Subject: Syringe-driven wooden claw for schools

Hello,

We sell science kits to primary and lower secondary schools. For next year we want a wooden claw worked by hydraulics. The pupil holds the claw in one hand and a loose syringe in the other. Pressing that syringe closes the claw and pulling it back opens it. There are no electrics, and the mechanism must stay in view, since that is what the lesson is about. We expect to sell 20,000 kits a year.

The claw must pick up and carry a small roll of tape of 50 g with a thumb push of no more than 20 N. It should close fully and open to at least 80 mm at the tips. Neither jaw should tilt by more than 15 degrees over its whole travel, or round things get squeezed out. Some pupils will push as hard as they can. Allow for 50 N from the thumb with the jaws blocked, and nothing may break or blow off.

Without its hose the claw has to lie in a tray 330 mm long and 160 mm wide, even when left open. The complete set, filled, should weigh no more than 60 g. We want at least 180 mm of free hose between the two syringes.

The syringes must be ordinary ones to ISO 7886-1 with the 6% Luer slip nozzle of ISO 80369-7, 4 mm at its tip, so that schools can replace them. You may choose their size. The fluid is tap water, used indoors, and there will be spills.

Pupils build the kit themselves with their hands and a pair of scissors, without glue or screwdrivers. Parts and making should cost us no more than 4 euros a kit. How and where things are made is up to you.

Kind regards,
Product manager, school kits

## Design

**What the thumb and the tape ask for**

The roll weighs 0.05 × 9.81 = 0.49 N. I expect the two pistons to take about 4 N in friction, so a 20 N push leaves about 16 N at the claw. I rate the claw at 10 N, which is an easy push of about 14 N. The strength case is 50 N with the jaws blocked, taken without any friction loss.

**Design decisions**

1. **Two equal 5 ml syringes.** The bore is 12.45 mm, or 122 mm², so 50 N makes 4.1 bar. A smaller syringe with a 9 mm bore would make 7.9 bar, and I estimate that a soft hose pushed on without clamps holds about 7 bar. A larger one is heavier and raises the thrust line above the handle. Equal syringes give a 1:1 stroke and one item to buy.

2. **Each jaw on a four-bar.** A jaw on a single pivot needs an arm of about 153 mm to open 40 mm within 15°. It would just fit the tray, but it would use up the whole 15° on an 80 mm opening and put the tips 153 mm ahead of the pivot, against 131 mm here. With a crank and a straight link per jaw, the tilt runs only from 5.4° one way when open to 6.3° the other way when shut.

3. **One slider drives both sides.** A syringe per jaw would add a purchase and let the jaws close unevenly. Instead the plunger pushes a slider, and two curved links turn two cranks. The slider travels 23 mm, which uses 23 × 122 = 2.8 ml. The tips then go from about 100 mm apart to touching.

4. **Link lengths.** The crank arms are 17.5 and 32 mm at 98°, the curved link is 49 mm between holes and the straight link 42.5 mm. Near the shut end the gap closes a little over 9 mm per millimetre of slider. 10 N therefore gives about 10 / 9.4 = 1.1 N at each tip. Wide open it gives about 3.7 N. The short arm also keeps the rings under the elbows about 9 mm clear of the plate's 48.5 mm head throughout the travel.

5. **The syringe stands with its wings upright.** Laid flat, the flange reaches 8.25 mm below the barrel's axis, while the plate's top is 9.85 mm below it. The thrust would then reach the plate only through the ties. Upright, the lower wing passes through a cross slot in the plate, and the slot's walls take both push and pull with 0.3 mm of play. A pad under the barrel brings the thumb disc to the slider's level.

6. **3 mm plywood throughout, with the face grain along the handle.** The cross slot cuts deepest into the handle. At the plain 23 mm width it would leave (23 − 13) / 2 = 5 mm of wood on each side.
   - The thrust acts 11.35 mm above the plate's middle: 50 × 11.35 = 568 N·mm.
   - The tape adds 0.49 × 214 = 105 N·mm.
   - On a section modulus of 2 × 5 × 3² / 6 = 15 mm³ that would be 45 MPa, plus 2 MPa of tension.
   - Basswood plywood breaks at about 58 MPa dry but only about 33 MPa soaked, so after a spill such a handle could snap and splinter in a pupil's hand.
   - The plate is therefore 33 mm wide beside the cross slot. With 10 mm of wood on each side it sees 673 / 30 + 50 / 60 = 23 MPa.
   - That leaves the guide slot as the weakest place, with 23 − 3.5 = 19.5 mm of wood: 673 / 29.25 + 50 / 58.5 = 24 MPa. Plate and pad in 2 mm sheet would see about 47 MPa there.
   - The front tie sits 12.5 mm behind the cross slot. Its notches are only 1 mm deep there. If it were 10 mm nearer, they would have to cut 6 mm into the wider part to keep the tie's line, and would leave 4.3 mm of wood on the diagonal to the slot.

7. **Headed pins with push-on rings.** Screws with locknuts need a screwdriver, and twelve of each strain the price. Here one ply turns on a 2.3 mm steel pin in a 2.5 mm hole. The other ply grips the pin in a 2.2 mm hole, and a plastic ring is pressed on behind it. The ten plain pins have no shoulder, so a slip of 0.15 mm card sets the end play whatever the sheet's exact gauge.

8. **Two shouldered pins at the elbows.** The slider rides about 1.2 mm above the plate, on its pin heads and its tie. The curved links therefore lie about 1.2 mm above the cranks. A 4.5 mm journal gives each link room to stay level.

9. **An upright key guides the slider.** It runs in a 3.5 mm slot in the handle with 0.5 mm of play. One cable tie holds plunger, slider and key together.

**How 20,000 kits are made**

- *Twelve wooden pieces of eight shapes:* laser-cut from one gauge of sheet, with no tooling. The tight holes are held to ±0.075 mm, so the kerf is tried on each lot.
- *Pins:* cold-headed from C10C wire, grooved and zinc-plated. 200,000 plain and 40,000 shouldered pins a year carry the dies.
- *Rings:* 240,000 a year, injection-moulded in orange HDPE, which shows up against the wood.
- *Bought:* two syringes, used uncut; 230 mm of soft PVC hose, 3 mm inside and 6 mm outside; three 2.5 × 160 mm cable ties.

**How a pupil builds it**

1. Set the key into the slider from below. Stand the thumb disc in the slider's cross slot and tie plunger, slider and key together.
2. Push two pins up through the slider, press the curved links on them and add rings. At every plain pin, keep the card between the plies until the ring is home.
3. Lay the pad on the plate and the syringe on the pad, with the key and lower wing in their slots. Draw two ties tight and trim them.
4. Pin the cranks to the plate and to the curved links, then the straight links to the plate, then the jaws.
5. Fill the loose syringe and hose with water and tap out the air. Push the claw's plunger home, then connect the hose.

For service, a pin that has been knocked loose is pressed back. The claw's syringe is replaced by cutting its three ties and fitting new ones; the loose one just pulls off the hose.

**Check against the brief**

| Target | Verdict |
|---|---|
| 50 g with a 20 N push | To be tested. Worst near shut: 16 / 9.4 = 1.7 N per tip holds 2 × 0.3 × 1.7 = 1.0 N before pivot friction, against 0.49 N |
| Opens to 80 mm, closes fully | Opening to be tested: the links allow about 100 mm, but suction has to draw them there. Full closing not assured: the tips meet in line, but each can float up or down by about its own thickness, so they can pass each other. The pivots need less play, or the tips more thickness, before it is tested |
| Jaw tilt up to 15° | Not yet shown: 11.7° over the full travel, plus about 2° that I estimate for the play in the pivots, makes 13.7°. The running holes need a tolerance, and the tilt has to be worked out at their largest |
| 50 N, nothing breaks or blows off | To be tested: 24 MPa in the handle against about 33 soaked and 58 dry, 4.1 bar against about 7 at the hose, and the hold of the loosest rings |
| Tray 330 × 160 mm | Met: about 296 mm long over the nozzle when shut, 139 mm wide when open |
| 60 g filled | To be weighed; estimated at 45 g |
| 180 mm of free hose | Met: 230 − 2 × 7.5 = 215 mm |
| Standard syringes, replaceable | Met with the 5 ml type supplied, to ISO 7886-1 with the 6% Luer slip nozzle, 4 mm at its tip, used whole. Another make must be tried first: its flange and thumb disc have to enter the 2.1 mm slots |
| Hands and scissors only | To be tested with pupils |
| No electrics, mechanism in view | Met: worked by the thumb alone, with no cover over the links |
| Water spills | To be tested: by the sum a soaked handle holds 50 N, at 24 MPa against 33, and the pins are zinc-plated, but the wood is bare |
| 4 euros | Not costed: the prices of plywood, bought parts, laser cutting, pins and rings must be added up before release. Served by uncut syringes, one sheet without tooling, and headed pins with moulded rings in place of screws |

**Trade-offs and open points**

- A soaked handle's margin at full thumb force is only 33 / 24 = 1.4. Wrong grain direction would use it up, so the main plate's cutting drawing must fix the grain.
- At the easy 14 N push, a 50 g load near the shut end is barely held. The pupil has to press harder.
- Loose pivots suit pupils' hands, but I estimate that each shut tip floats about 3 mm up or down, and that reversing loses up to 2 mm of stroke. The float stays open, as it can keep the claw from closing fully.
- Opening works by suction, so it is limited to 0.1 N/mm² × 122 mm² = 12 N. Whether that opens the claw fully against the friction of piston and pivots has to be tested.
- A hard knock on a tip can draw a pin a little. This isn't settled: the hold of the loosest pins and rings must be worked out, and their fits tightened if it is too low.

design.py (build123d, millimetres) builds the pieces and their assembly, and ends with product, the parts list, where each made piece names the folder of its shop programs. Its other words: bodies: what moves as one, the first standing still; joins: how the copies of a body hold; joints: a tree, each at 0 in the pose drawn; flexible: thin and springy; stops: copies that meet at the end of a range; loops: pins that close a linkage; couples: gears, screws, belts and cables; order: each copy with the way it comes from, and how far; show: about six seconds of the product at work; stands: false if it is held, hung or bolted down; tube: a soft hose that may be pinched shut; in_place: wound, tied or threaded where it sits; carries: the load of its use; yearly: how many are made in a year; spec: the ratings, loads, sizes and flows of such a product; drives: what moves each axis; tools: tool points with their payload; tolerances: datums, sizes and fits that matter, by piece.

FILE: design.py
"""Hydraulic claw: a laser-cut plywood gripper, worked by two syringes and a water-filled hose.

X runs along the handle toward the tips, from the crank pivots. The left side is +Y.
"""
from math import acos, atan2, cos, degrees, hypot, pi, radians, sin, sqrt, tan

from build123d import *


# Plywood and pivots. One ply runs under a pin's head. The other is pressed on its tail, and the ring is pushed home behind it.
# The pins are plain and go in as far as the sheet's gauge asks; only the two elbow pins stop on a shoulder.
PLY = 3
END_PLAY = 0.15  # of the running ply; a slip of card lies between the plies until the ring is home
JOURNAL_L = PLY + END_PLAY
ELBOW_JOURNAL_D = 3.5
ELBOW_JOURNAL_L = 4.5  # lets the curved link lie level, above the crank
SHOULDER_EDGE_R = 0.2
TAIL_D = 2.3
TAIL_L = 10
RUNNING_PLAY = 0.2
RUNNING_HOLE = TAIL_D + RUNNING_PLAY
ELBOW_HOLE = ELBOW_JOURNAL_D + RUNNING_PLAY
TIGHT_HOLE = TAIL_D - 0.1
PIN_HEAD_D = 5.5
PIN_HEAD_H = 1
PIN_HEAD_R = 0.5
PIN_NECK_R = 0.1
PIN_LEAD = 0.3
GROOVES = 3  # rolled into the tail; the ring's bore settles into them
GROOVE_D = TAIL_D - 0.2
GROOVE_W = 0.4
GROOVE_PITCH = 0.9
RING_D = 6.5
RING_H = 3.5
RING_BORE = TAIL_D - 0.1
RING_LEAD = 0.3
RING_EDGE_R = 0.3
RING_DRAFT = 1.5
TAIL_BAND = [-0.01, 0.03]  # as plated; within these bands every pin grips its ply and its ring
TIGHT_HOLE_BAND = [-0.075, 0.075]  # the kerf is tried on each lot of sheet
RING_BORE_BAND = [-0.035, 0.035]

# Main plate and pad
HANDLE_W = 23
HANDLE_END = -133.5
HANDLE_R = 4
WIDE_W = 33  # beside the cross slot, to leave 10 mm of wood at each of its ends
WIDE_L = 9  # at the full width; the flanks slope at 45 degrees
HEAD_BACK = -4.5
HEAD_W = 48.5
HEAD_BACK_R = 4
SHOULDER_X = 3.5
SHOULDER_R = 6
NOSE_X = 23.5
NOSE_W = 16
NOSE_R = 3
GUIDE_W = 3.5
GUIDE_FRONT = -12
NOTCH_W = 3
PAD_NOTCH_DEPTH = 2
PLATE_NOTCH_DEPTH = 1  # the tie lies flush in it
TIE_XS = (-125, -97)  # the front one keeps its notches well behind the cross slot
PAD_FRONT = -82
RECESS_W = 15
FLANGE_SEAT = -84.5  # floor of the pad's recess and rear wall of the cross slot, on which the barrel's flange bears
WING_SLOT_L = 2.1  # cross slot at the end of the guide slot: it holds the flange's lower wing both ways
WING_SLOT_W = 13
WING_SLOT_R = 0.8
CRANK_PIVOT = (0, 19.5)
LINK_PIVOT = (19, 5.7)

# Slider and its key, measured from the slider's pins
SLIDER_PIN_Y = 7.3
SLIDER_FRONT = 4.5
SLIDER_REAR = -18
SLIDER_R = 2
SLIDER_LIFT = 1.1  # it rides on the heads of its pins and on its tie
NECK_W = 11
BAR_W = 18
BAR_L = 2.5
DISC_SLOT_X = -11.5
DISC_SLOT_L = 2.1
DISC_SLOT_W = 14.5
KEY_PLAY = 0.3
KEY_LUG_L = 7
KEY_BELOW = 2  # how far the key stands through the handle
KEY_LEAD = 0.8

# Links
LINK_W = 8.5
CURVED_L = 49
CURVED_R = 43.5
STRAIGHT_L = 42.5
CRANK_W = 8
CRANK_SHORT = 17.5
CRANK_LONG = 32
CRANK_ELBOW = 98
CRANK_FILLET = 5
CRANK_ANGLE = 109  # of the short arm from X, with the claw as it lies

# Jaw, measured from the straight link's pin
HEEL_L = 28.5
HEEL_ANGLE = 151.5
JAW_BOSS_R = 4.5
HEEL_TOP_ANGLE = 84
THROAT_ANGLE = -58
BACK_CENTRE = (22, -57)
BACK_R = 77.5
BACK_ANGLES = (110, 55)
WAIST_R = 30
GULLET_CENTRE = (37, -59)
GULLET_R = 65
GULLET_ANGLES = (118, 63)
JAW_TIP = (69.4, -4.1)  # its point is cut back to a land, on which the two jaws meet
TEETH = 6
TOOTH_FIRST = 113.5
TOOTH_PITCH = 9.15
TOOTH_H = 4.9
TOOTH_W = 4.6
TOOTH_RAKE = 0.6
TOOTH_ROOT = 0.2
TOOTH_BLEND_R = 3
POINT_R = 0.4  # blunts the teeth

# Syringe, 5 ml to ISO 7886-1; the barrel is measured from the back of its flange, the plunger from the piston's front rib
BARREL_D = 13.7
BORE = 12.45
BARREL_L = 71
BARREL_FLOOR = 0.7
BARREL_CONE = 1.2
BARREL_EDGE_R = 0.6
STOP_BEAD = 0.2  # a ring in the bore that keeps the plunger in
STOP_BEAD_X = -12.5
STOP_BEAD_RAMP = 1
FLANGE_W = 30
FLANGE_H = 16.5
FLANGE_T = 1.8
FLANGE_EDGE_R = 0.6
GRIP_PITCH = 1.4  # finger ribs on the wings and on the thumb disc
GRIP_GAP = 0.6
GRIP_DEPTH = 0.15
WING_GRIPS = 5
WING_GRIP_SPAN = (8, 12.5)
DISC_GRIPS = 9
DISC_GRIP_D = 13.5
LUER_D = 4  # 6% Luer slip cone, ISO 80369-7
LUER_TAPER = 0.06
LUER_L = 8
LUER_BORE = 2
TICKS = 31  # the scale runs on to 6 ml
TICK_ML = 0.2
TICK_W = 0.4
TICK_DEPTH = 0.15
TICK_ARCS = (26, 50)  # degrees round the barrel, short and long
TICK_START = 78  # degrees up from the left; the scale has no set angle to the wings
TOOL_ROLL = 90  # the tool syringe's wings stand upright
PLUNGER_L = 86.3
DISC_D = 16
DISC_T = 1.8
RIB_T = 1.2
RIB_W = 11.6
RIB_NECK_W = 8.4
RIB_NECK_L = 10
RIB_TAPER_L = 22
PISTON_L = 7
PISTON_RIB = 1.6
PISTON_WAIST_D = 11.4
BUTTON_D = 8  # snaps into the piston
BUTTON_NECK_D = 5.5
BUTTON_X = (2, 4.5)
BACKING_T = 1

# Hand syringe and hose
HAND_AT = (-42.5, -124)
HAND_ANGLE = 7.7
HAND_DRAW = 17  # piston from the barrel's floor
HOSE_D = 6
HOSE_BORE = 3  # soft PVC, stretched to 4.2 on the cone, grips it with about 7 bar
HOSE_GRIP = 7.5
HOSE_SWELL = 2
HOSE_SQUEEZE = 0.35
HOSE_WAY = ((-183, -8, 19), (-201, -30, 18), (-210, -68, 15), (-199, -106, 12), (-167, -132.5, 9))

# Cable ties, 2.5 x 160
TIE_W = 2.5
TIE_T = 1
TIE_HEAD = (5, 4.7, 3.6)  # along the strap, across it, outward

# Travel of the slider from where it lies
OPEN = -10.7  # the tool's piston is home
SHUT = 12.32  # the tips meet
CRANK_ENDS = (139, 66.5)  # the crank's angle there


def polar(radius, angle, centre=(0, 0)):
    return (centre[0] + radius * cos(radians(angle)), centre[1] + radius * sin(radians(angle)))


def heading(a, b):
    return degrees(atan2(b[1] - a[1], b[0] - a[0]))


def linkage(crank_angle):
    """Slider pin, elbow, heel and jaw pin of the left side at this angle of the crank."""
    elbow = polar(CRANK_SHORT, crank_angle, CRANK_PIVOT)
    heel = polar(CRANK_LONG, crank_angle - 180 + CRANK_ELBOW, elbow)
    span = hypot(heel[0] - LINK_PIVOT[0], heel[1] - LINK_PIVOT[1])
    spread = degrees(acos((STRAIGHT_L**2 + span**2 - HEEL_L**2) / (2 * STRAIGHT_L * span)))
    jaw_pin = polar(STRAIGHT_L, heading(LINK_PIVOT, heel) - spread, LINK_PIVOT)
    slider_pin = (elbow[0] - sqrt(CURVED_L**2 - (elbow[1] - SLIDER_PIN_Y) ** 2), SLIDER_PIN_Y)
    return slider_pin, elbow, heel, jaw_pin


SLIDER_PIN, ELBOW, HEEL, JAW_PIN = linkage(CRANK_ANGLE)
SLIDER_X = SLIDER_PIN[0]
JAW_ANGLE = heading(JAW_PIN, HEEL) - HEEL_ANGLE
SHUT_HEEL, SHUT_JAW_PIN = linkage(CRANK_ENDS[1])[2:]
SHUT_JAW_ANGLE = heading(SHUT_JAW_PIN, SHUT_HEEL) - HEEL_ANGLE
GROOVE_DEPTHS = [PLY + RING_H / 2 + GROOVE_PITCH * (i - (GROOVES - 1) / 2) for i in range(GROOVES)]  # from the tight ply's near face
LAND_DEPTHS = [PLY / 2, *[depth + GROOVE_PITCH / 2 for depth in GROOVE_DEPTHS]]  # the tail's full diameter, in the ply and behind each groove

# Undersides of the plies, each running ply in the middle of its play; the four pins through the main plate reach the floor
PLATE_Z = TAIL_L - PLY
PAD_Z = PLATE_Z + PLY
CRANK_Z = PAD_Z + END_PLAY / 2
JAW_Z = CRANK_Z + PLY + END_PLAY / 2
SLIDER_Z = CRANK_Z + SLIDER_LIFT
CURVED_Z = JAW_Z + SLIDER_LIFT
TOOL_Z = PAD_Z + PLY + BARREL_D / 2
HAND_Z = FLANGE_H / 2

TONGUE_END = SLIDER_REAR - NOTCH_W - BAR_L
PLUNGER_TIE_X = SLIDER_REAR - NOTCH_W / 2
KEY_TOP = TOOL_Z - RIB_NECK_W / 2 - SLIDER_Z  # the plunger's neck lies on the rear lug
FLOOR_X = BARREL_FLOOR - BARREL_L
NOZZLE_X = -BARREL_L - BARREL_CONE - LUER_L
TOOL_PISTON_X = SLIDER_X + DISC_SLOT_X - DISC_T / 2 - PLUNGER_L
BORE_AREA = pi * BORE**2 / 4
TOOL_PLACE = Location((FLANGE_SEAT, 0, TOOL_Z))
HAND_PLACE = Location((*HAND_AT, HAND_Z), (0, 0, HAND_ANGLE))


def both_sides(points):
    """A closed outline from its left half."""
    return [(x, -y) for x, y in points] + points[::-1]


def corners(sketch, x, y):
    """The sketch's two corners at x and either side of the centre line."""
    return [v for v in sketch.vertices() if abs(v.X - x) < 0.01 and abs(abs(v.Y) - y) < 0.01]


def left_and_right(*points):
    return [(x, side * y) for x, y in points for side in (1, -1)]


TIE_NOTCHES = left_and_right(*[(x, HANDLE_W / 2) for x in TIE_XS])  # on the handle's edges


def make_main_plate():
    with BuildPart() as plate:
        with BuildSketch() as outline:
            slot_x, flank = FLANGE_SEAT + WING_SLOT_L / 2, (WIDE_W - HANDLE_W) / 2
            wide = [(slot_x - WIDE_L / 2 - flank, HANDLE_W / 2), (slot_x - WIDE_L / 2, WIDE_W / 2),
                    (slot_x + WIDE_L / 2, WIDE_W / 2), (slot_x + WIDE_L / 2 + flank, HANDLE_W / 2)]
            half = [(HANDLE_END, HANDLE_W / 2), *wide, (HEAD_BACK, HANDLE_W / 2), (HEAD_BACK, HEAD_W / 2), (SHOULDER_X, HEAD_W / 2), (NOSE_X, NOSE_W / 2)]
            Polygon(*both_sides(half), align=None)
            fillet(corners(outline, *half[0]), HANDLE_R)
            fillet([v for point in wide for v in corners(outline, *point)], HANDLE_R)
            fillet(corners(outline, *half[-3]), HEAD_BACK_R)
            fillet(corners(outline, *half[-2]), SHOULDER_R)
            fillet(corners(outline, *half[-1]), NOSE_R)
            with Locations(*TIE_NOTCHES):
                Rectangle(NOTCH_W, 2 * PLATE_NOTCH_DEPTH, mode=Mode.SUBTRACT)
            with Locations(((GUIDE_FRONT + FLANGE_SEAT) / 2, 0)):  # the key runs in this slot
                Rectangle(GUIDE_FRONT - FLANGE_SEAT, GUIDE_W, mode=Mode.SUBTRACT)
            with Locations((FLANGE_SEAT + WING_SLOT_L / 2, 0)):  # cross slot for the flange
                RectangleRounded(WING_SLOT_L, WING_SLOT_W, WING_SLOT_R, mode=Mode.SUBTRACT)
        extrude(amount=PLY)
        with Locations(*left_and_right(CRANK_PIVOT, LINK_PIVOT)):
            Hole(TIGHT_HOLE / 2)
    return plate.part


def make_pad():
    """Lifts the barrel to the slider's level."""
    with BuildPart() as pad:
        with BuildSketch() as outline:
            with Locations(((HANDLE_END + PAD_FRONT) / 2, 0)):
                Rectangle(PAD_FRONT - HANDLE_END, HANDLE_W)
            fillet(corners(outline, HANDLE_END, HANDLE_W / 2), HANDLE_R)
            with Locations(*TIE_NOTCHES):
                Rectangle(NOTCH_W, 2 * PAD_NOTCH_DEPTH, mode=Mode.SUBTRACT)
            with Locations(((FLANGE_SEAT + PAD_FRONT) / 2, 0)):  # recess for the flange
                Rectangle(PAD_FRONT - FLANGE_SEAT, RECESS_W, mode=Mode.SUBTRACT)
        extrude(amount=PLY)
    return pad.part


def make_slider():
    with BuildPart() as slider:
        with BuildSketch() as outline:
            with Locations(((SLIDER_FRONT + SLIDER_REAR) / 2, 0)):
                Rectangle(SLIDER_FRONT - SLIDER_REAR, HANDLE_W)
            fillet(outline.vertices(), SLIDER_R)
            with Locations((PLUNGER_TIE_X, 0)):  # neck for the tie
                Rectangle(NOTCH_W, NECK_W)
            with Locations((TONGUE_END + BAR_L / 2, 0)):  # bar that keeps the tie on
                Rectangle(BAR_L, BAR_W)
            with Locations((DISC_SLOT_X, 0)):  # cross slot for the thumb disc
                Rectangle(DISC_SLOT_L, DISC_SLOT_W, mode=Mode.SUBTRACT)
            with Locations(((TONGUE_END + DISC_SLOT_X) / 2, 0)):  # slot for the key's rear lug
                Rectangle(DISC_SLOT_X - TONGUE_END, PLY + KEY_PLAY, mode=Mode.SUBTRACT)
            with Locations((SLIDER_FRONT - KEY_LUG_L / 2, 0)):  # notch for its front lug
                Rectangle(KEY_LUG_L, PLY + KEY_PLAY, mode=Mode.SUBTRACT)
        extrude(amount=PLY)
        with Locations(*left_and_right((0, SLIDER_PIN_Y))):
            Hole(RUNNING_HOLE / 2)
    return slider.part


def make_slider_key():
    """Stands upright under the slider and guides it in the handle's slot. Y = 0 is the slider's underside."""
    bottom = PLATE_Z - KEY_BELOW - SLIDER_Z
    seat_rear, seat_front = DISC_SLOT_X - DISC_SLOT_L / 2, SLIDER_FRONT - KEY_LUG_L
    with BuildPart() as key:
        with BuildSketch() as outline:
            with Locations((TONGUE_END, bottom)):
                Rectangle(SLIDER_FRONT - TONGUE_END, KEY_TOP - bottom, align=Align.MIN)
            chamfer(outline.vertices().group_by(Axis.Y)[0], KEY_LEAD)
            with Locations((seat_rear, 0)):  # seat for the slider, between the two lugs
                Rectangle(seat_front - seat_rear, KEY_TOP, align=Align.MIN, mode=Mode.SUBTRACT)
            with Locations((PLUNGER_TIE_X, bottom / 2)):  # notch for the tie
                Rectangle(NOTCH_W, -bottom, mode=Mode.SUBTRACT)
        extrude(amount=PLY)
    return key.part


def make_curved_link():
    with BuildPart() as link:
        with BuildSketch():
            with BuildLine(mode=Mode.PRIVATE):
                bow = RadiusArc((0, 0), (CURVED_L, 0), CURVED_R)
            SlotArc(bow, LINK_W)
        extrude(amount=PLY)
        Hole(TIGHT_HOLE / 2)  # at the slider
        with Locations((CURVED_L, 0)):
            Hole(ELBOW_HOLE / 2)
    return link.part


def make_crank():
    """The elbow is the origin, and the long arm lies along X."""
    heel, pivot = (CRANK_LONG, 0), polar(CRANK_SHORT, -CRANK_ELBOW)
    crotch = polar(CRANK_W / 2 / sin(radians(CRANK_ELBOW / 2)), -CRANK_ELBOW / 2)
    with BuildPart() as crank:
        with BuildSketch() as outline:
            for end in (heel, pivot):
                SlotCenterPoint((end[0] / 2, end[1] / 2), end, CRANK_W)
            fillet(outline.vertices().sort_by_distance(crotch)[0], CRANK_FILLET)
        extrude(amount=PLY)
        with Locations((0, 0), heel):
            Hole(TIGHT_HOLE / 2)
        with Locations(pivot):
            Hole(RUNNING_HOLE / 2)
    return crank.part


def make_straight_link():
    with BuildPart() as link:
        with BuildSketch():
            SlotCenterPoint((STRAIGHT_L / 2, 0), (STRAIGHT_L, 0), LINK_W)
        extrude(amount=PLY)
        Hole(RUNNING_HOLE / 2)  # at the main plate
        with Locations((STRAIGHT_L, 0)):
            Hole(TIGHT_HOLE / 2)
    return link.part


def make_jaw():
    heel = polar(HEEL_L, HEEL_ANGLE)
    under = HEEL_ANGLE + 90
    heel_top, heel_under = polar(JAW_BOSS_R, HEEL_TOP_ANGLE, heel), polar(JAW_BOSS_R, under, heel)
    boss_under, throat = polar(JAW_BOSS_R, under), polar(JAW_BOSS_R, THROAT_ANGLE)
    waist, nose = (polar(BACK_R, a, BACK_CENTRE) for a in BACK_ANGLES)
    gullet_rear, gullet_front = (polar(GULLET_R, a, GULLET_CENTRE) for a in GULLET_ANGLES)
    with BuildPart() as jaw:
        with BuildSketch() as outline:
            with BuildLine():
                Line(heel_top, waist)
                RadiusArc(waist, nose, BACK_R)
                TangentArc(nose, JAW_TIP, tangent=polar(1, BACK_ANGLES[1] - 90))
                Line(JAW_TIP, gullet_front)
                RadiusArc(gullet_rear, gullet_front, GULLET_R)
                Line(gullet_rear, throat)
                RadiusArc(throat, boss_under, JAW_BOSS_R)
                Line(boss_under, heel_under)
                RadiusArc(heel_under, heel_top, JAW_BOSS_R)
            make_face()
            fillet(outline.vertices().sort_by_distance(waist)[0], WAIST_R)
            with Locations(Rot(0, 0, -SHUT_JAW_ANGLE) * Pos(JAW_TIP[0], -SHUT_JAW_PIN[1])):  # the land lies on the centre line when shut
                Rectangle(2 * TOOTH_W, TOOTH_H, align=(Align.CENTER, Align.MAX), mode=Mode.SUBTRACT)
            with Locations(GULLET_CENTRE):
                with PolarLocations(GULLET_R, TEETH, TOOTH_FIRST, -TEETH * TOOTH_PITCH):
                    Polygon((-TOOTH_H, -TOOTH_RAKE), (TOOTH_ROOT, -TOOTH_W / 2), (TOOTH_ROOT, TOOTH_W / 2), align=None)
            fillet(outline.vertices().sort_by_distance(GULLET_CENTRE)[:TEETH], POINT_R)
            roots = outline.vertices().filter_by(lambda v: abs(v.distance_to(GULLET_CENTRE) - GULLET_R) < 0.01)
            fillet(roots.sort_by(Axis.X)[1:-1], TOOTH_BLEND_R)
        extrude(amount=PLY, dir=(0, 0, 1))
        with Locations((0, 0), heel):
            Hole(RUNNING_HOLE / 2)
    return jaw.part


def make_headed_pin(journal_d, journal_l):
    """The tail enters the tight ply at z = 0 and points down; a journal thicker than the tail makes a shoulder there."""
    tail, journal, head, top = TAIL_D / 2, journal_d / 2, PIN_HEAD_D / 2, journal_l + PIN_HEAD_H
    shoulder = [(tail, 0), (journal, 0)] if journal > tail else []
    with BuildPart() as pin:
        with BuildSketch(Plane.XZ) as section:
            Polygon((0, -TAIL_L), (tail, -TAIL_L), *shoulder, (journal, journal_l), (head, journal_l), (head, top), (0, top), align=None)
            chamfer(section.vertices().sort_by_distance((tail, -TAIL_L))[0], PIN_LEAD)
            if shoulder:
                fillet(section.vertices().sort_by_distance((journal, 0))[0], SHOULDER_EDGE_R)
            for corner, radius in (((journal, journal_l), PIN_NECK_R), ((head, top), PIN_HEAD_R)):
                fillet(section.vertices().sort_by_distance(corner)[0], radius)
            with Locations(*[(tail, -depth) for depth in GROOVE_DEPTHS]):
                Rectangle(TAIL_D - GROOVE_D, GROOVE_W, mode=Mode.SUBTRACT)
        revolve(axis=Axis.Z)
    return pin.part


def make_pin():
    return make_headed_pin(TAIL_D, JOURNAL_L)


def make_elbow_pin():
    return make_headed_pin(ELBOW_JOURNAL_D, ELBOW_JOURNAL_L)


def make_ring():
    """Push-on ring; its wider face, on z = 0, goes toward the wood."""
    top_r = RING_D / 2 - RING_H * tan(radians(RING_DRAFT))
    with BuildPart() as ring:
        with BuildSketch(Plane.XZ) as section:
            Polygon((RING_BORE / 2, 0), (RING_D / 2, 0), (top_r, RING_H), (RING_BORE / 2, RING_H), align=None)
            fillet(section.vertices().sort_by_distance((top_r, RING_H))[0], RING_EDGE_R)
            chamfer(section.vertices().group_by(Axis.X)[0], RING_LEAD)
        revolve(axis=Axis.Z)
    return ring.part


def make_barrel(tick_start):
    r, bore, root = BARREL_D / 2, BORE / 2, (LUER_D + LUER_TAPER * LUER_L) / 2
    with BuildPart() as barrel:
        with BuildSketch(Plane.YZ):
            Ellipse(FLANGE_W / 2, FLANGE_H / 2)
        extrude(amount=FLANGE_T)
        fillet(barrel.edges().filter_by(GeomType.ELLIPSE), FLANGE_EDGE_R)
        with BuildSketch(Plane.YZ):  # finger ribs
            with GridLocations(sum(WING_GRIP_SPAN), GRIP_PITCH, 2, WING_GRIPS):
                Rectangle(WING_GRIP_SPAN[1] - WING_GRIP_SPAN[0], GRIP_GAP)
        extrude(amount=GRIP_DEPTH, mode=Mode.SUBTRACT)
        with Locations(Plane.YZ):
            Hole(bore)
        with BuildSketch() as section:
            Polygon((0, bore), (0, r), (-BARREL_L, r), (NOZZLE_X + LUER_L, root), (NOZZLE_X, LUER_D / 2), (NOZZLE_X, LUER_BORE / 2),
                    (FLOOR_X - BARREL_CONE, LUER_BORE / 2), (FLOOR_X, bore),
                    (STOP_BEAD_X - STOP_BEAD_RAMP, bore), (STOP_BEAD_X, bore - STOP_BEAD), (STOP_BEAD_X + STOP_BEAD_RAMP, bore), align=None)
            fillet(section.vertices().sort_by_distance((-BARREL_L, r))[0], BARREL_EDGE_R)
        revolve(axis=Axis.X)
        for arc, whole_ml in zip(TICK_ARCS, (False, True)):  # the volume scale
            with BuildSketch(Plane.XY.rotated((tick_start - arc, 0, 0))):
                with Locations(*[(FLOOR_X + 1000 * TICK_ML * i / BORE_AREA, r) for i in range(1, TICKS) if (i % 5 == 0) == whole_ml]):
                    Rectangle(TICK_W, 2 * TICK_DEPTH)
            revolve(axis=Axis.X, revolution_arc=arc, mode=Mode.SUBTRACT)
    return barrel.part


def make_hand_barrel():
    return make_barrel(TICK_START)


def make_tool_barrel():
    return make_barrel(TICK_START - TOOL_ROLL)


BUTTON = [(BUTTON_X[0], 0), (BUTTON_X[0], BUTTON_NECK_D / 2), (BUTTON_X[1], BUTTON_D / 2), (BUTTON_X[1], BUTTON_NECK_D / 2), (PISTON_L, BUTTON_NECK_D / 2)]


def make_plunger():
    neck_x, ribs_x = PLUNGER_L - RIB_NECK_L, PISTON_L + BACKING_T
    with BuildPart() as plunger:
        with BuildSketch(Plane.YZ.offset(PLUNGER_L)):  # thumb disc
            Circle(DISC_D / 2)
        extrude(amount=DISC_T)
        fillet(plunger.edges().filter_by(GeomType.CIRCLE), DISC_T / 3)
        with BuildSketch(Plane.YZ.offset(PLUNGER_L + DISC_T)):  # thumb ribs
            with GridLocations(GRIP_PITCH, 0, DISC_GRIPS, 1):
                Rectangle(GRIP_GAP, DISC_D)
            Circle(DISC_GRIP_D / 2, mode=Mode.INTERSECT)
        extrude(amount=-GRIP_DEPTH, mode=Mode.SUBTRACT)
        for plane in (Plane.XY, Plane.XZ):  # crossed ribs
            with BuildSketch(plane):
                Polygon(*both_sides([(ribs_x, RIB_W / 2), (neck_x - RIB_TAPER_L, RIB_W / 2), (neck_x, RIB_NECK_W / 2), (PLUNGER_L, RIB_NECK_W / 2)]), align=None)
            extrude(amount=RIB_T / 2, both=True)
        with BuildSketch():  # button and backing disc for the piston
            Polygon(*BUTTON, (PISTON_L, BORE / 2 - STOP_BEAD / 2), (ribs_x, BORE / 2 - STOP_BEAD / 2), (ribs_x, 0), align=None)
        revolve(axis=Axis.X)
    return plunger.part


def make_piston():
    """Rubber, with a conical nose and two sealing ribs, drawn as the bore squeezes them."""
    bore, waist = BORE / 2, PISTON_WAIST_D / 2
    with BuildPart() as piston:
        with BuildSketch() as section:
            Polygon((-BARREL_CONE, 0), (-BARREL_CONE, LUER_BORE / 2), (0, bore), (PISTON_RIB, bore), (1.5 * PISTON_RIB, waist),
                    (PISTON_L - 1.5 * PISTON_RIB, waist), (PISTON_L - PISTON_RIB, bore), (PISTON_L, bore), *BUTTON[::-1], align=None)
            fillet(section.vertices().group_by(Axis.Y)[-1], PISTON_RIB / 4)
        revolve(axis=Axis.X)
    return piston.part


def make_hose():
    """As it lies, from the tip of the tool's nozzle; both ends are stretched over the Luer cones."""
    origin = (TOOL_PLACE * Pos(NOZZLE_X, 0, 0)).position
    ends = [Pos(-origin) * place * Pos(NOZZLE_X, 0, 0) for place in (TOOL_PLACE, HAND_PLACE)]
    cone = [(0, LUER_D / 2), (HOSE_GRIP, (LUER_D + LUER_TAPER * HOSE_GRIP) / 2)]
    inside = [(x, r - HOSE_SQUEEZE) for x, r in cone]
    outside = [(x, sqrt(r**2 + (HOSE_D**2 - HOSE_BORE**2) / 4)) for x, r in cone[::-1]]  # the wall keeps its section
    with BuildPart() as hose:
        with BuildLine() as way:
            first, last = ((end * Pos(-HOSE_SWELL, 0, 0)).position for end in ends)
            Spline(first, *[Vector(p) - origin for p in HOSE_WAY], last, tangents=((-1, 0, 0), (*polar(1, HAND_ANGLE), 0)), tangent_scalars=(1, 1))
        for d, mode in ((HOSE_D, Mode.ADD), (HOSE_BORE, Mode.SUBTRACT)):
            with BuildSketch(Plane.YZ.offset(-HOSE_SWELL)):
                Circle(d / 2)
            sweep(path=way.line, mode=mode)
        for end in ends:
            with BuildSketch(Plane(end)):
                Polygon((-HOSE_SWELL, HOSE_BORE / 2), *inside, *outside, (-HOSE_SWELL, HOSE_D / 2), align=None)
            revolve(axis=Axis(end.position, Plane(end).x_dir))
    return hose.part


def make_tie(bundle, head_at, head_lean):
    """A cable tie drawn tight round a bundle, across X, with its tail cut flush. Its head sits at head_at, facing head_lean from Y."""
    with BuildPart() as tie:
        with BuildSketch(Plane.YZ):
            add(bundle)
            offset(amount=TIE_T)
            add(bundle, mode=Mode.SUBTRACT)
        extrude(amount=TIE_W / 2, both=True)
        seat = Plane((0, *head_at), x_dir=(0, *polar(1, head_lean + 90)), z_dir=(0, *polar(1, head_lean)))
        with BuildSketch(seat.offset(TIE_T / 2)):
            RectangleRounded(*TIE_HEAD[:2], TIE_T)
        extrude(amount=TIE_HEAD[2] - TIE_T / 2)
        with BuildSketch(seat.offset(TIE_HEAD[2])):  # the pawl's slot round the cut tail
            Rectangle(2 * TIE_T, TIE_W + TIE_T / 2)
            Rectangle(TIE_T, TIE_W, mode=Mode.SUBTRACT)
        extrude(amount=-TIE_HEAD[2] / 2, mode=Mode.SUBTRACT)
    return tie.part


def make_barrel_tie():
    """Round barrel, pad and handle; the barrel's axis is the origin."""
    r, half, bottom, top = BARREL_D / 2, HANDLE_W / 2 - PLATE_NOTCH_DEPTH, PLATE_Z - TOOL_Z, PAD_Z - TOOL_Z
    lean = degrees(atan2(top, half) + acos(r / hypot(half, top)))  # where the strap leaves the barrel; it runs over the pad's edge to the plate's
    touch = polar(r, lean)
    with BuildSketch() as bundle:
        Circle(r)
        Polygon((half, bottom), (half, top), touch, (-touch[0], touch[1]), (-half, top), (-half, bottom), align=None)
    return make_tie(bundle.sketch, (-touch[0], touch[1]), 180 - lean)


def make_plunger_tie():
    """Round the plunger's neck, the slider's neck and the key; the plunger's axis is the origin."""
    rib, edge, bottom = RIB_NECK_W / 2, RIB_T / 2, SLIDER_Z - TOOL_Z
    half = [(NECK_W / 2, bottom), (NECK_W / 2, bottom + PLY), (rib, edge), (edge, rib)]
    with BuildSketch() as bundle:
        Polygon(*half, *[(-y, z) for y, z in half[::-1]], align=None)
    return make_tie(bundle.sketch, ((rib + edge) / 2, (rib + edge) / 2), 45)


def ply(point, z, angle, side):
    """Place of a link on the left (side 1), or turned over on the right (side -1)."""
    middle = Location((point[0], side * point[1], z + PLY / 2), (0 if side > 0 else 180, 0, angle))
    return middle * Pos(0, 0, -PLY / 2)


SIDES = (1, -1)
# A pin's tail enters one face of its tight ply, and its ring bears on the other; the slider's two pins go in from below
PIN_PLACES = [Location((*p, CURVED_Z), (180, 0, 0)) for p in left_and_right(SLIDER_PIN)]
PIN_PLACES += [Location((*p, PLATE_Z + PLY)) for p in left_and_right(CRANK_PIVOT, LINK_PIVOT)]
PIN_PLACES += [Location((*p, CRANK_Z + PLY)) for p in left_and_right(HEEL, JAW_PIN)]
ELBOW_PIN_PLACES = [Location((*p, CRANK_Z + PLY)) for p in left_and_right(ELBOW)]
RING_PLACES = [place * Location((0, 0, -PLY), (180, 0, 0)) for place in PIN_PLACES + ELBOW_PIN_PLACES]
PISTON_PLACES = [Location((TOOL_PISTON_X, 0, TOOL_Z)), HAND_PLACE * Pos(FLOOR_X + HAND_DRAW, 0, 0)]

if __name__ == "__main__":
    curved_link, crank, straight_link, jaw = make_curved_link(), make_crank(), make_straight_link(), make_jaw()
    pin, elbow_pin, ring = make_pin(), make_elbow_pin(), make_ring()
    plunger, piston, barrel_tie = make_plunger(), make_piston(), make_barrel_tie()
    assembly = Compound(children=[
        Location((0, 0, PLATE_Z)) * make_main_plate(),  # Main plate-1
        Location((0, 0, PAD_Z)) * make_pad(),  # Pad-1
        Location((SLIDER_X, 0, SLIDER_Z)) * make_slider(),  # Slider-1
        Location((SLIDER_X, PLY / 2, SLIDER_Z), (90, 0, 0)) * make_slider_key(),  # Slider key-1
        *[ply(SLIDER_PIN, CURVED_Z, heading(SLIDER_PIN, ELBOW), side) * curved_link for side in SIDES],  # Curved link
        *[ply(ELBOW, CRANK_Z, heading(ELBOW, HEEL), side) * crank for side in SIDES],  # Crank
        *[ply(LINK_PIVOT, CRANK_Z, heading(LINK_PIVOT, JAW_PIN), side) * straight_link for side in SIDES],  # Straight link
        *[ply(JAW_PIN, JAW_Z, JAW_ANGLE, side) * jaw for side in SIDES],  # Jaw
        *[place * pin for place in PIN_PLACES],  # Pin
        *[place * elbow_pin for place in ELBOW_PIN_PLACES],  # Elbow pin
        *[place * ring for place in RING_PLACES],  # Ring
        TOOL_PLACE * Rot(TOOL_ROLL, 0, 0) * make_tool_barrel(),  # Tool barrel-1
        HAND_PLACE * make_hand_barrel(),  # Hand barrel-1
        *[place * plunger for place in PISTON_PLACES],  # Plunger
        *[place * piston for place in PISTON_PLACES],  # Piston
        Location((FLANGE_SEAT + NOZZLE_X, 0, TOOL_Z)) * make_hose(),  # Hose-1
        *[Location((x, 0, TOOL_Z)) * barrel_tie for x in TIE_XS],  # Barrel tie
        Location((SLIDER_X + PLUNGER_TIE_X, 0, TOOL_Z)) * make_plunger_tie(),  # Plunger tie-1
    ])

SYRINGE = "syringe 5 ml, Luer slip, ISO 7886-1"
TIE = {"bought": "cable tie 2.5 x 160, nylon, 80 N", "material": "pa66", "finish": "#f1eeea plastic", "grams": 0.3, "flexible": True}
WOOD = {"material": "plywood", "finish": "plywood"}  # basswood plywood, which is nearly a third lighter than common plywood
STEEL = {"material": "cold-heading steel C10C", "finish": "zinc steel"}
UP, DOWN = [0, 0, 1], [0, 0, -1]
HAND_WAY = [*polar(1, HAND_ANGLE), 0]
# The twelve pivots by number, as their rings are: the pin of each, and the ply that it is tight in
PINS = dict(enumerate([f"Pin-{n}" for n in range(1, 11)] + ["Elbow pin-1", "Elbow pin-2"], 1))
TIGHT_IN = dict(enumerate(["Curved link-1", "Curved link-2", *["Main plate-1"] * 4, "Crank-1", "Crank-2", "Straight link-1", "Straight link-2", "Crank-1", "Crank-2"], 1))


def at(point, side, z):
    return [point[0], side * point[1], z]


def with_pins(piece):
    """A ply with the pins that are tight in it and their rings."""
    return [piece, *[copy for n, pin in PINS.items() if TIGHT_IN[n] == piece for copy in (pin, f"Ring-{n}")]]


def pinned(*numbers, way=UP):
    """The steps that press these pins in, and their rings home."""
    return [{"put": [PINS[n] for n in numbers], "from": way, "travel": 20},
            {"put": [f"Ring-{n}" for n in numbers], "from": [-v for v in way], "travel": 15}]


def held_to(band, *points):
    """The round features at these points keep within the band."""
    return {"features": [{"at": list(point), "size": band} for point in points]}


def turns(crank_angle):
    """Angle of each link on what carries it, rising the way the crank turns as the claw shuts."""
    slider_pin, elbow, heel, jaw_pin = linkage(crank_angle)
    return {"curved link": -heading(slider_pin, elbow), "crank": -crank_angle,
            "straight link": -heading(LINK_PIVOT, jaw_pin), "jaw": crank_angle - heading(jaw_pin, heel)}


def swing(link):
    """How far the slider's stroke turns this link each way."""
    angles = [turns(CRANK_ENDS[0] + (CRANK_ENDS[1] - CRANK_ENDS[0]) * i / 50)[link] - turns(CRANK_ANGLE)[link] for i in range(51)]
    return [round(min(angles), 1), round(max(angles), 1)]


bodies = {"frame": [*with_pins("Main plate-1"), "Pad-1", "Tool barrel-1", "Barrel tie-1", "Barrel tie-2", "Hose-1", "Hand barrel-1"],
          "slider": ["Slider-1", "Slider key-1", "Plunger-1", "Piston-1", "Plunger tie-1"],
          "hand plunger": ["Plunger-2", "Piston-2"]}
joints = [{"name": "grip", "type": "slide", "on": "frame", "moves": "slider", "at": [TOOL_PISTON_X, 0, TOOL_Z], "axis": [1, 0, 0], "range": [OPEN, SHUT]},
          {"name": "thumb", "type": "slide", "on": "frame", "moves": "hand plunger", "at": list(PISTON_PLACES[1].position), "axis": [-v for v in HAND_WAY], "range": [OPEN, SHUT]}]
loops = []
for n, (hand, side) in enumerate((("left", 1), ("right", -1)), 1):
    bodies |= {f"{hand} {link.lower()}": with_pins(f"{link}-{n}") for link in ("Curved link", "Crank", "Straight link", "Jaw")}
    joints += [{"name": f"{hand} {moves}", "type": "hinge", "on": on, "moves": f"{hand} {moves}", "at": at(point, side, z), "axis": [0, 0, -side], "range": swing(moves)}
               for moves, on, point, z in (("curved link", "slider", SLIDER_PIN, CURVED_Z), ("crank", "frame", CRANK_PIVOT, CRANK_Z),
                                           ("straight link", "frame", LINK_PIVOT, CRANK_Z), ("jaw", f"{hand} crank", HEEL, JAW_Z))]
    loops += [{"between": [f"{hand} curved link", f"{hand} crank"], "at": at(ELBOW, side, JAW_Z), "axis": UP},
              {"between": [f"{hand} jaw", f"{hand} straight link"], "at": at(JAW_PIN, side, JAW_Z), "axis": UP}]

product = {
    "name": "Hydraulic claw",
    "yearly": 20000,
    "pieces": {
        "Main plate": {"folder": "main_plate", **WOOD},
        "Pad": {"folder": "pad", **WOOD},
        "Slider": {"folder": "slider", **WOOD},
        "Slider key": {"folder": "slider_key", **WOOD},
        "Curved link": {"folder": "curved_link", **WOOD},
        "Crank": {"folder": "crank", **WOOD},
        "Straight link": {"folder": "straight_link", **WOOD},
        "Jaw": {"folder": "jaw", **WOOD},
        "Pin": {"folder": "pin", **STEEL},
        "Elbow pin": {"folder": "elbow_pin", **STEEL},
        "Ring": {"folder": "ring", "material": "HDPE", "finish": "#ff8c0a plastic"},
        "Tool barrel": {"bought": SYRINGE, "material": "PP", "finish": "clear", "grams": 2.2},
        "Hand barrel": {"bought": SYRINGE, "material": "PP", "finish": "clear", "grams": 2.2},
        "Plunger": {"bought": SYRINGE, "material": "PP", "finish": "#eeecf2 plastic", "grams": 2.3},
        "Piston": {"bought": SYRINGE, "material": "rubber", "finish": "black rubber", "grams": 0.8},
        "Hose": {"bought": "soft PVC hose 3 x 6, 70 Shore A, 230 long", "material": "soft PVC", "finish": "clear", "grams": 5.9, "flexible": True, "tube": HOSE_D},
        "Barrel tie": TIE,
        "Plunger tie": TIE,
    },
    "tolerances": {
        "Main plate": held_to(TIGHT_HOLE_BAND, *[(*p, PLY / 2) for p in left_and_right(CRANK_PIVOT, LINK_PIVOT)]),
        "Curved link": held_to(TIGHT_HOLE_BAND, (0, 0, PLY / 2)),
        "Crank": held_to(TIGHT_HOLE_BAND, (0, 0, PLY / 2), (CRANK_LONG, 0, PLY / 2)),
        "Straight link": held_to(TIGHT_HOLE_BAND, (STRAIGHT_L, 0, PLY / 2)),
        "Ring": held_to(RING_BORE_BAND, (0, 0, RING_H / 2)),
        **dict.fromkeys(("Pin", "Elbow pin"), held_to(TAIL_BAND, *[(TAIL_D / 2, 0, -depth) for depth in LAND_DEPTHS])),
    },
    "bodies": bodies,
    "joins": [*[[pin, held, "press"] for n, pin in PINS.items() for held in (TIGHT_IN[n], f"Ring-{n}")],
              ["Hose-1", "Tool barrel-1", "press"], ["Hose-1", "Hand barrel-1", "press"],
              *[[f"Barrel tie-{n}", held, "tie"] for n in (1, 2) for held in ("Tool barrel-1", "Pad-1", "Main plate-1")],
              *[["Plunger tie-1", held, "tie"] for held in ("Plunger-1", "Slider-1", "Slider key-1")]],
    "joints": joints,
    "loops": loops,
    # The only supply is the thumb: every 10 N on the 122 mm2 bore make 0.8 bar. The water in the hose couples the two equal pistons 1 to 1.
    "couples": [{"follows": "thumb", "drive": "grip", "ratio": 1, "between": ["Piston-2", "Piston-1"]}],
    "stops": [{"joint": "grip", "at": SHUT, "between": ["Jaw-1", "Jaw-2"]}, {"joint": "grip", "at": OPEN, "between": ["Piston-1", "Tool barrel-1"]}],
    # The ratings are at the slider: the thumb gives about 4 N more, for the friction of the two pistons.
    # The tool syringe is the cylinder. It opens by suction, with 12 N at most
    "drives": [{"joint": "grip", "by": ["Tool barrel-1", "Plunger-1"], "rated": 10, "peak": 25, "speed": 10}],
    "tools": [{"on": "Jaw-1", "at": [JAW_PIN[0] + JAW_TIP[0], JAW_PIN[1] + JAW_TIP[1], JAW_Z + PLY / 2], "payload_kg": 0.05}],
    "carries": [{"on": ["Jaw-1", "Jaw-2"], "newtons": 0.5}],  # a roll of tape
    "order": [
        {"group": "carriage", "steps": [
            {"put": ["Slider-1"]},
            {"put": ["Slider key-1"], "from": DOWN, "travel": 15},
            {"put": ["Tool barrel-1", "Plunger-1", "Piston-1"], "from": UP, "travel": 20},
            {"put": ["Plunger tie-1"], "in_place": "tied"},
            pinned(1, 2, way=DOWN)[0],
            {"put": ["Curved link-1", "Curved link-2"], "from": UP, "travel": 15},
            pinned(1, 2, way=DOWN)[1]]},
        {"put": ["Main plate-1"]},
        {"put": ["Pad-1"], "from": UP, "travel": 15},
        {"put": ["@carriage"], "from": UP, "travel": 30},
        {"put": ["Barrel tie-1", "Barrel tie-2"], "in_place": "tied"},
        {"put": ["Crank-1", "Crank-2"], "from": [1, 0, 0], "travel": 40},
        *pinned(3, 4, 11, 12),
        {"put": ["Straight link-1", "Straight link-2"], "from": UP, "travel": 15},
        *pinned(5, 6),
        {"put": ["Jaw-1", "Jaw-2"], "from": UP, "travel": 15},
        *pinned(7, 8, 9, 10),
        {"group": "pump", "steps": [
            {"put": ["Hand barrel-1", "Plunger-2", "Piston-2"]},
            {"put": ["Hose-1"], "from": [-v for v in HAND_WAY], "travel": 20}]},
        # The pump is filled with water and bled, and the tool's plunger pushed home, before the hose goes on; the water isn't drawn
        {"put": ["@pump"], "from": [-1, 0, 0], "travel": 20}],
    "show": [{"move": {"grip": OPEN}, "seconds": 1.2}, {"move": {"grip": SHUT}, "seconds": 2.2}, {"move": {"grip": OPEN}, "seconds": 2.2}, {"move": {"grip": 0}, "seconds": 1}],
    "stands": False,  # it is held by its handle
    "spec": {"grams": 45,
             "flows": [{"of": "water", "bar": 2, "in": list((HAND_PLACE * Pos(FLOOR_X + 2, 0, 0)).position), "out": list((TOOL_PLACE * Pos(FLOOR_X + 2, 0, 0)).position), "bore": LUER_BORE - 0.5}],
             "loads": [{"joint": "grip", "newtons": 50}, {"in": "Tool barrel-1", "bar": 4}],  # a thumb's full force
             "work": [{"drive": "grip", "by": "fluid", "out": "left crank", "travel": 70, "newtons": 80, "rated": 10}]},
}
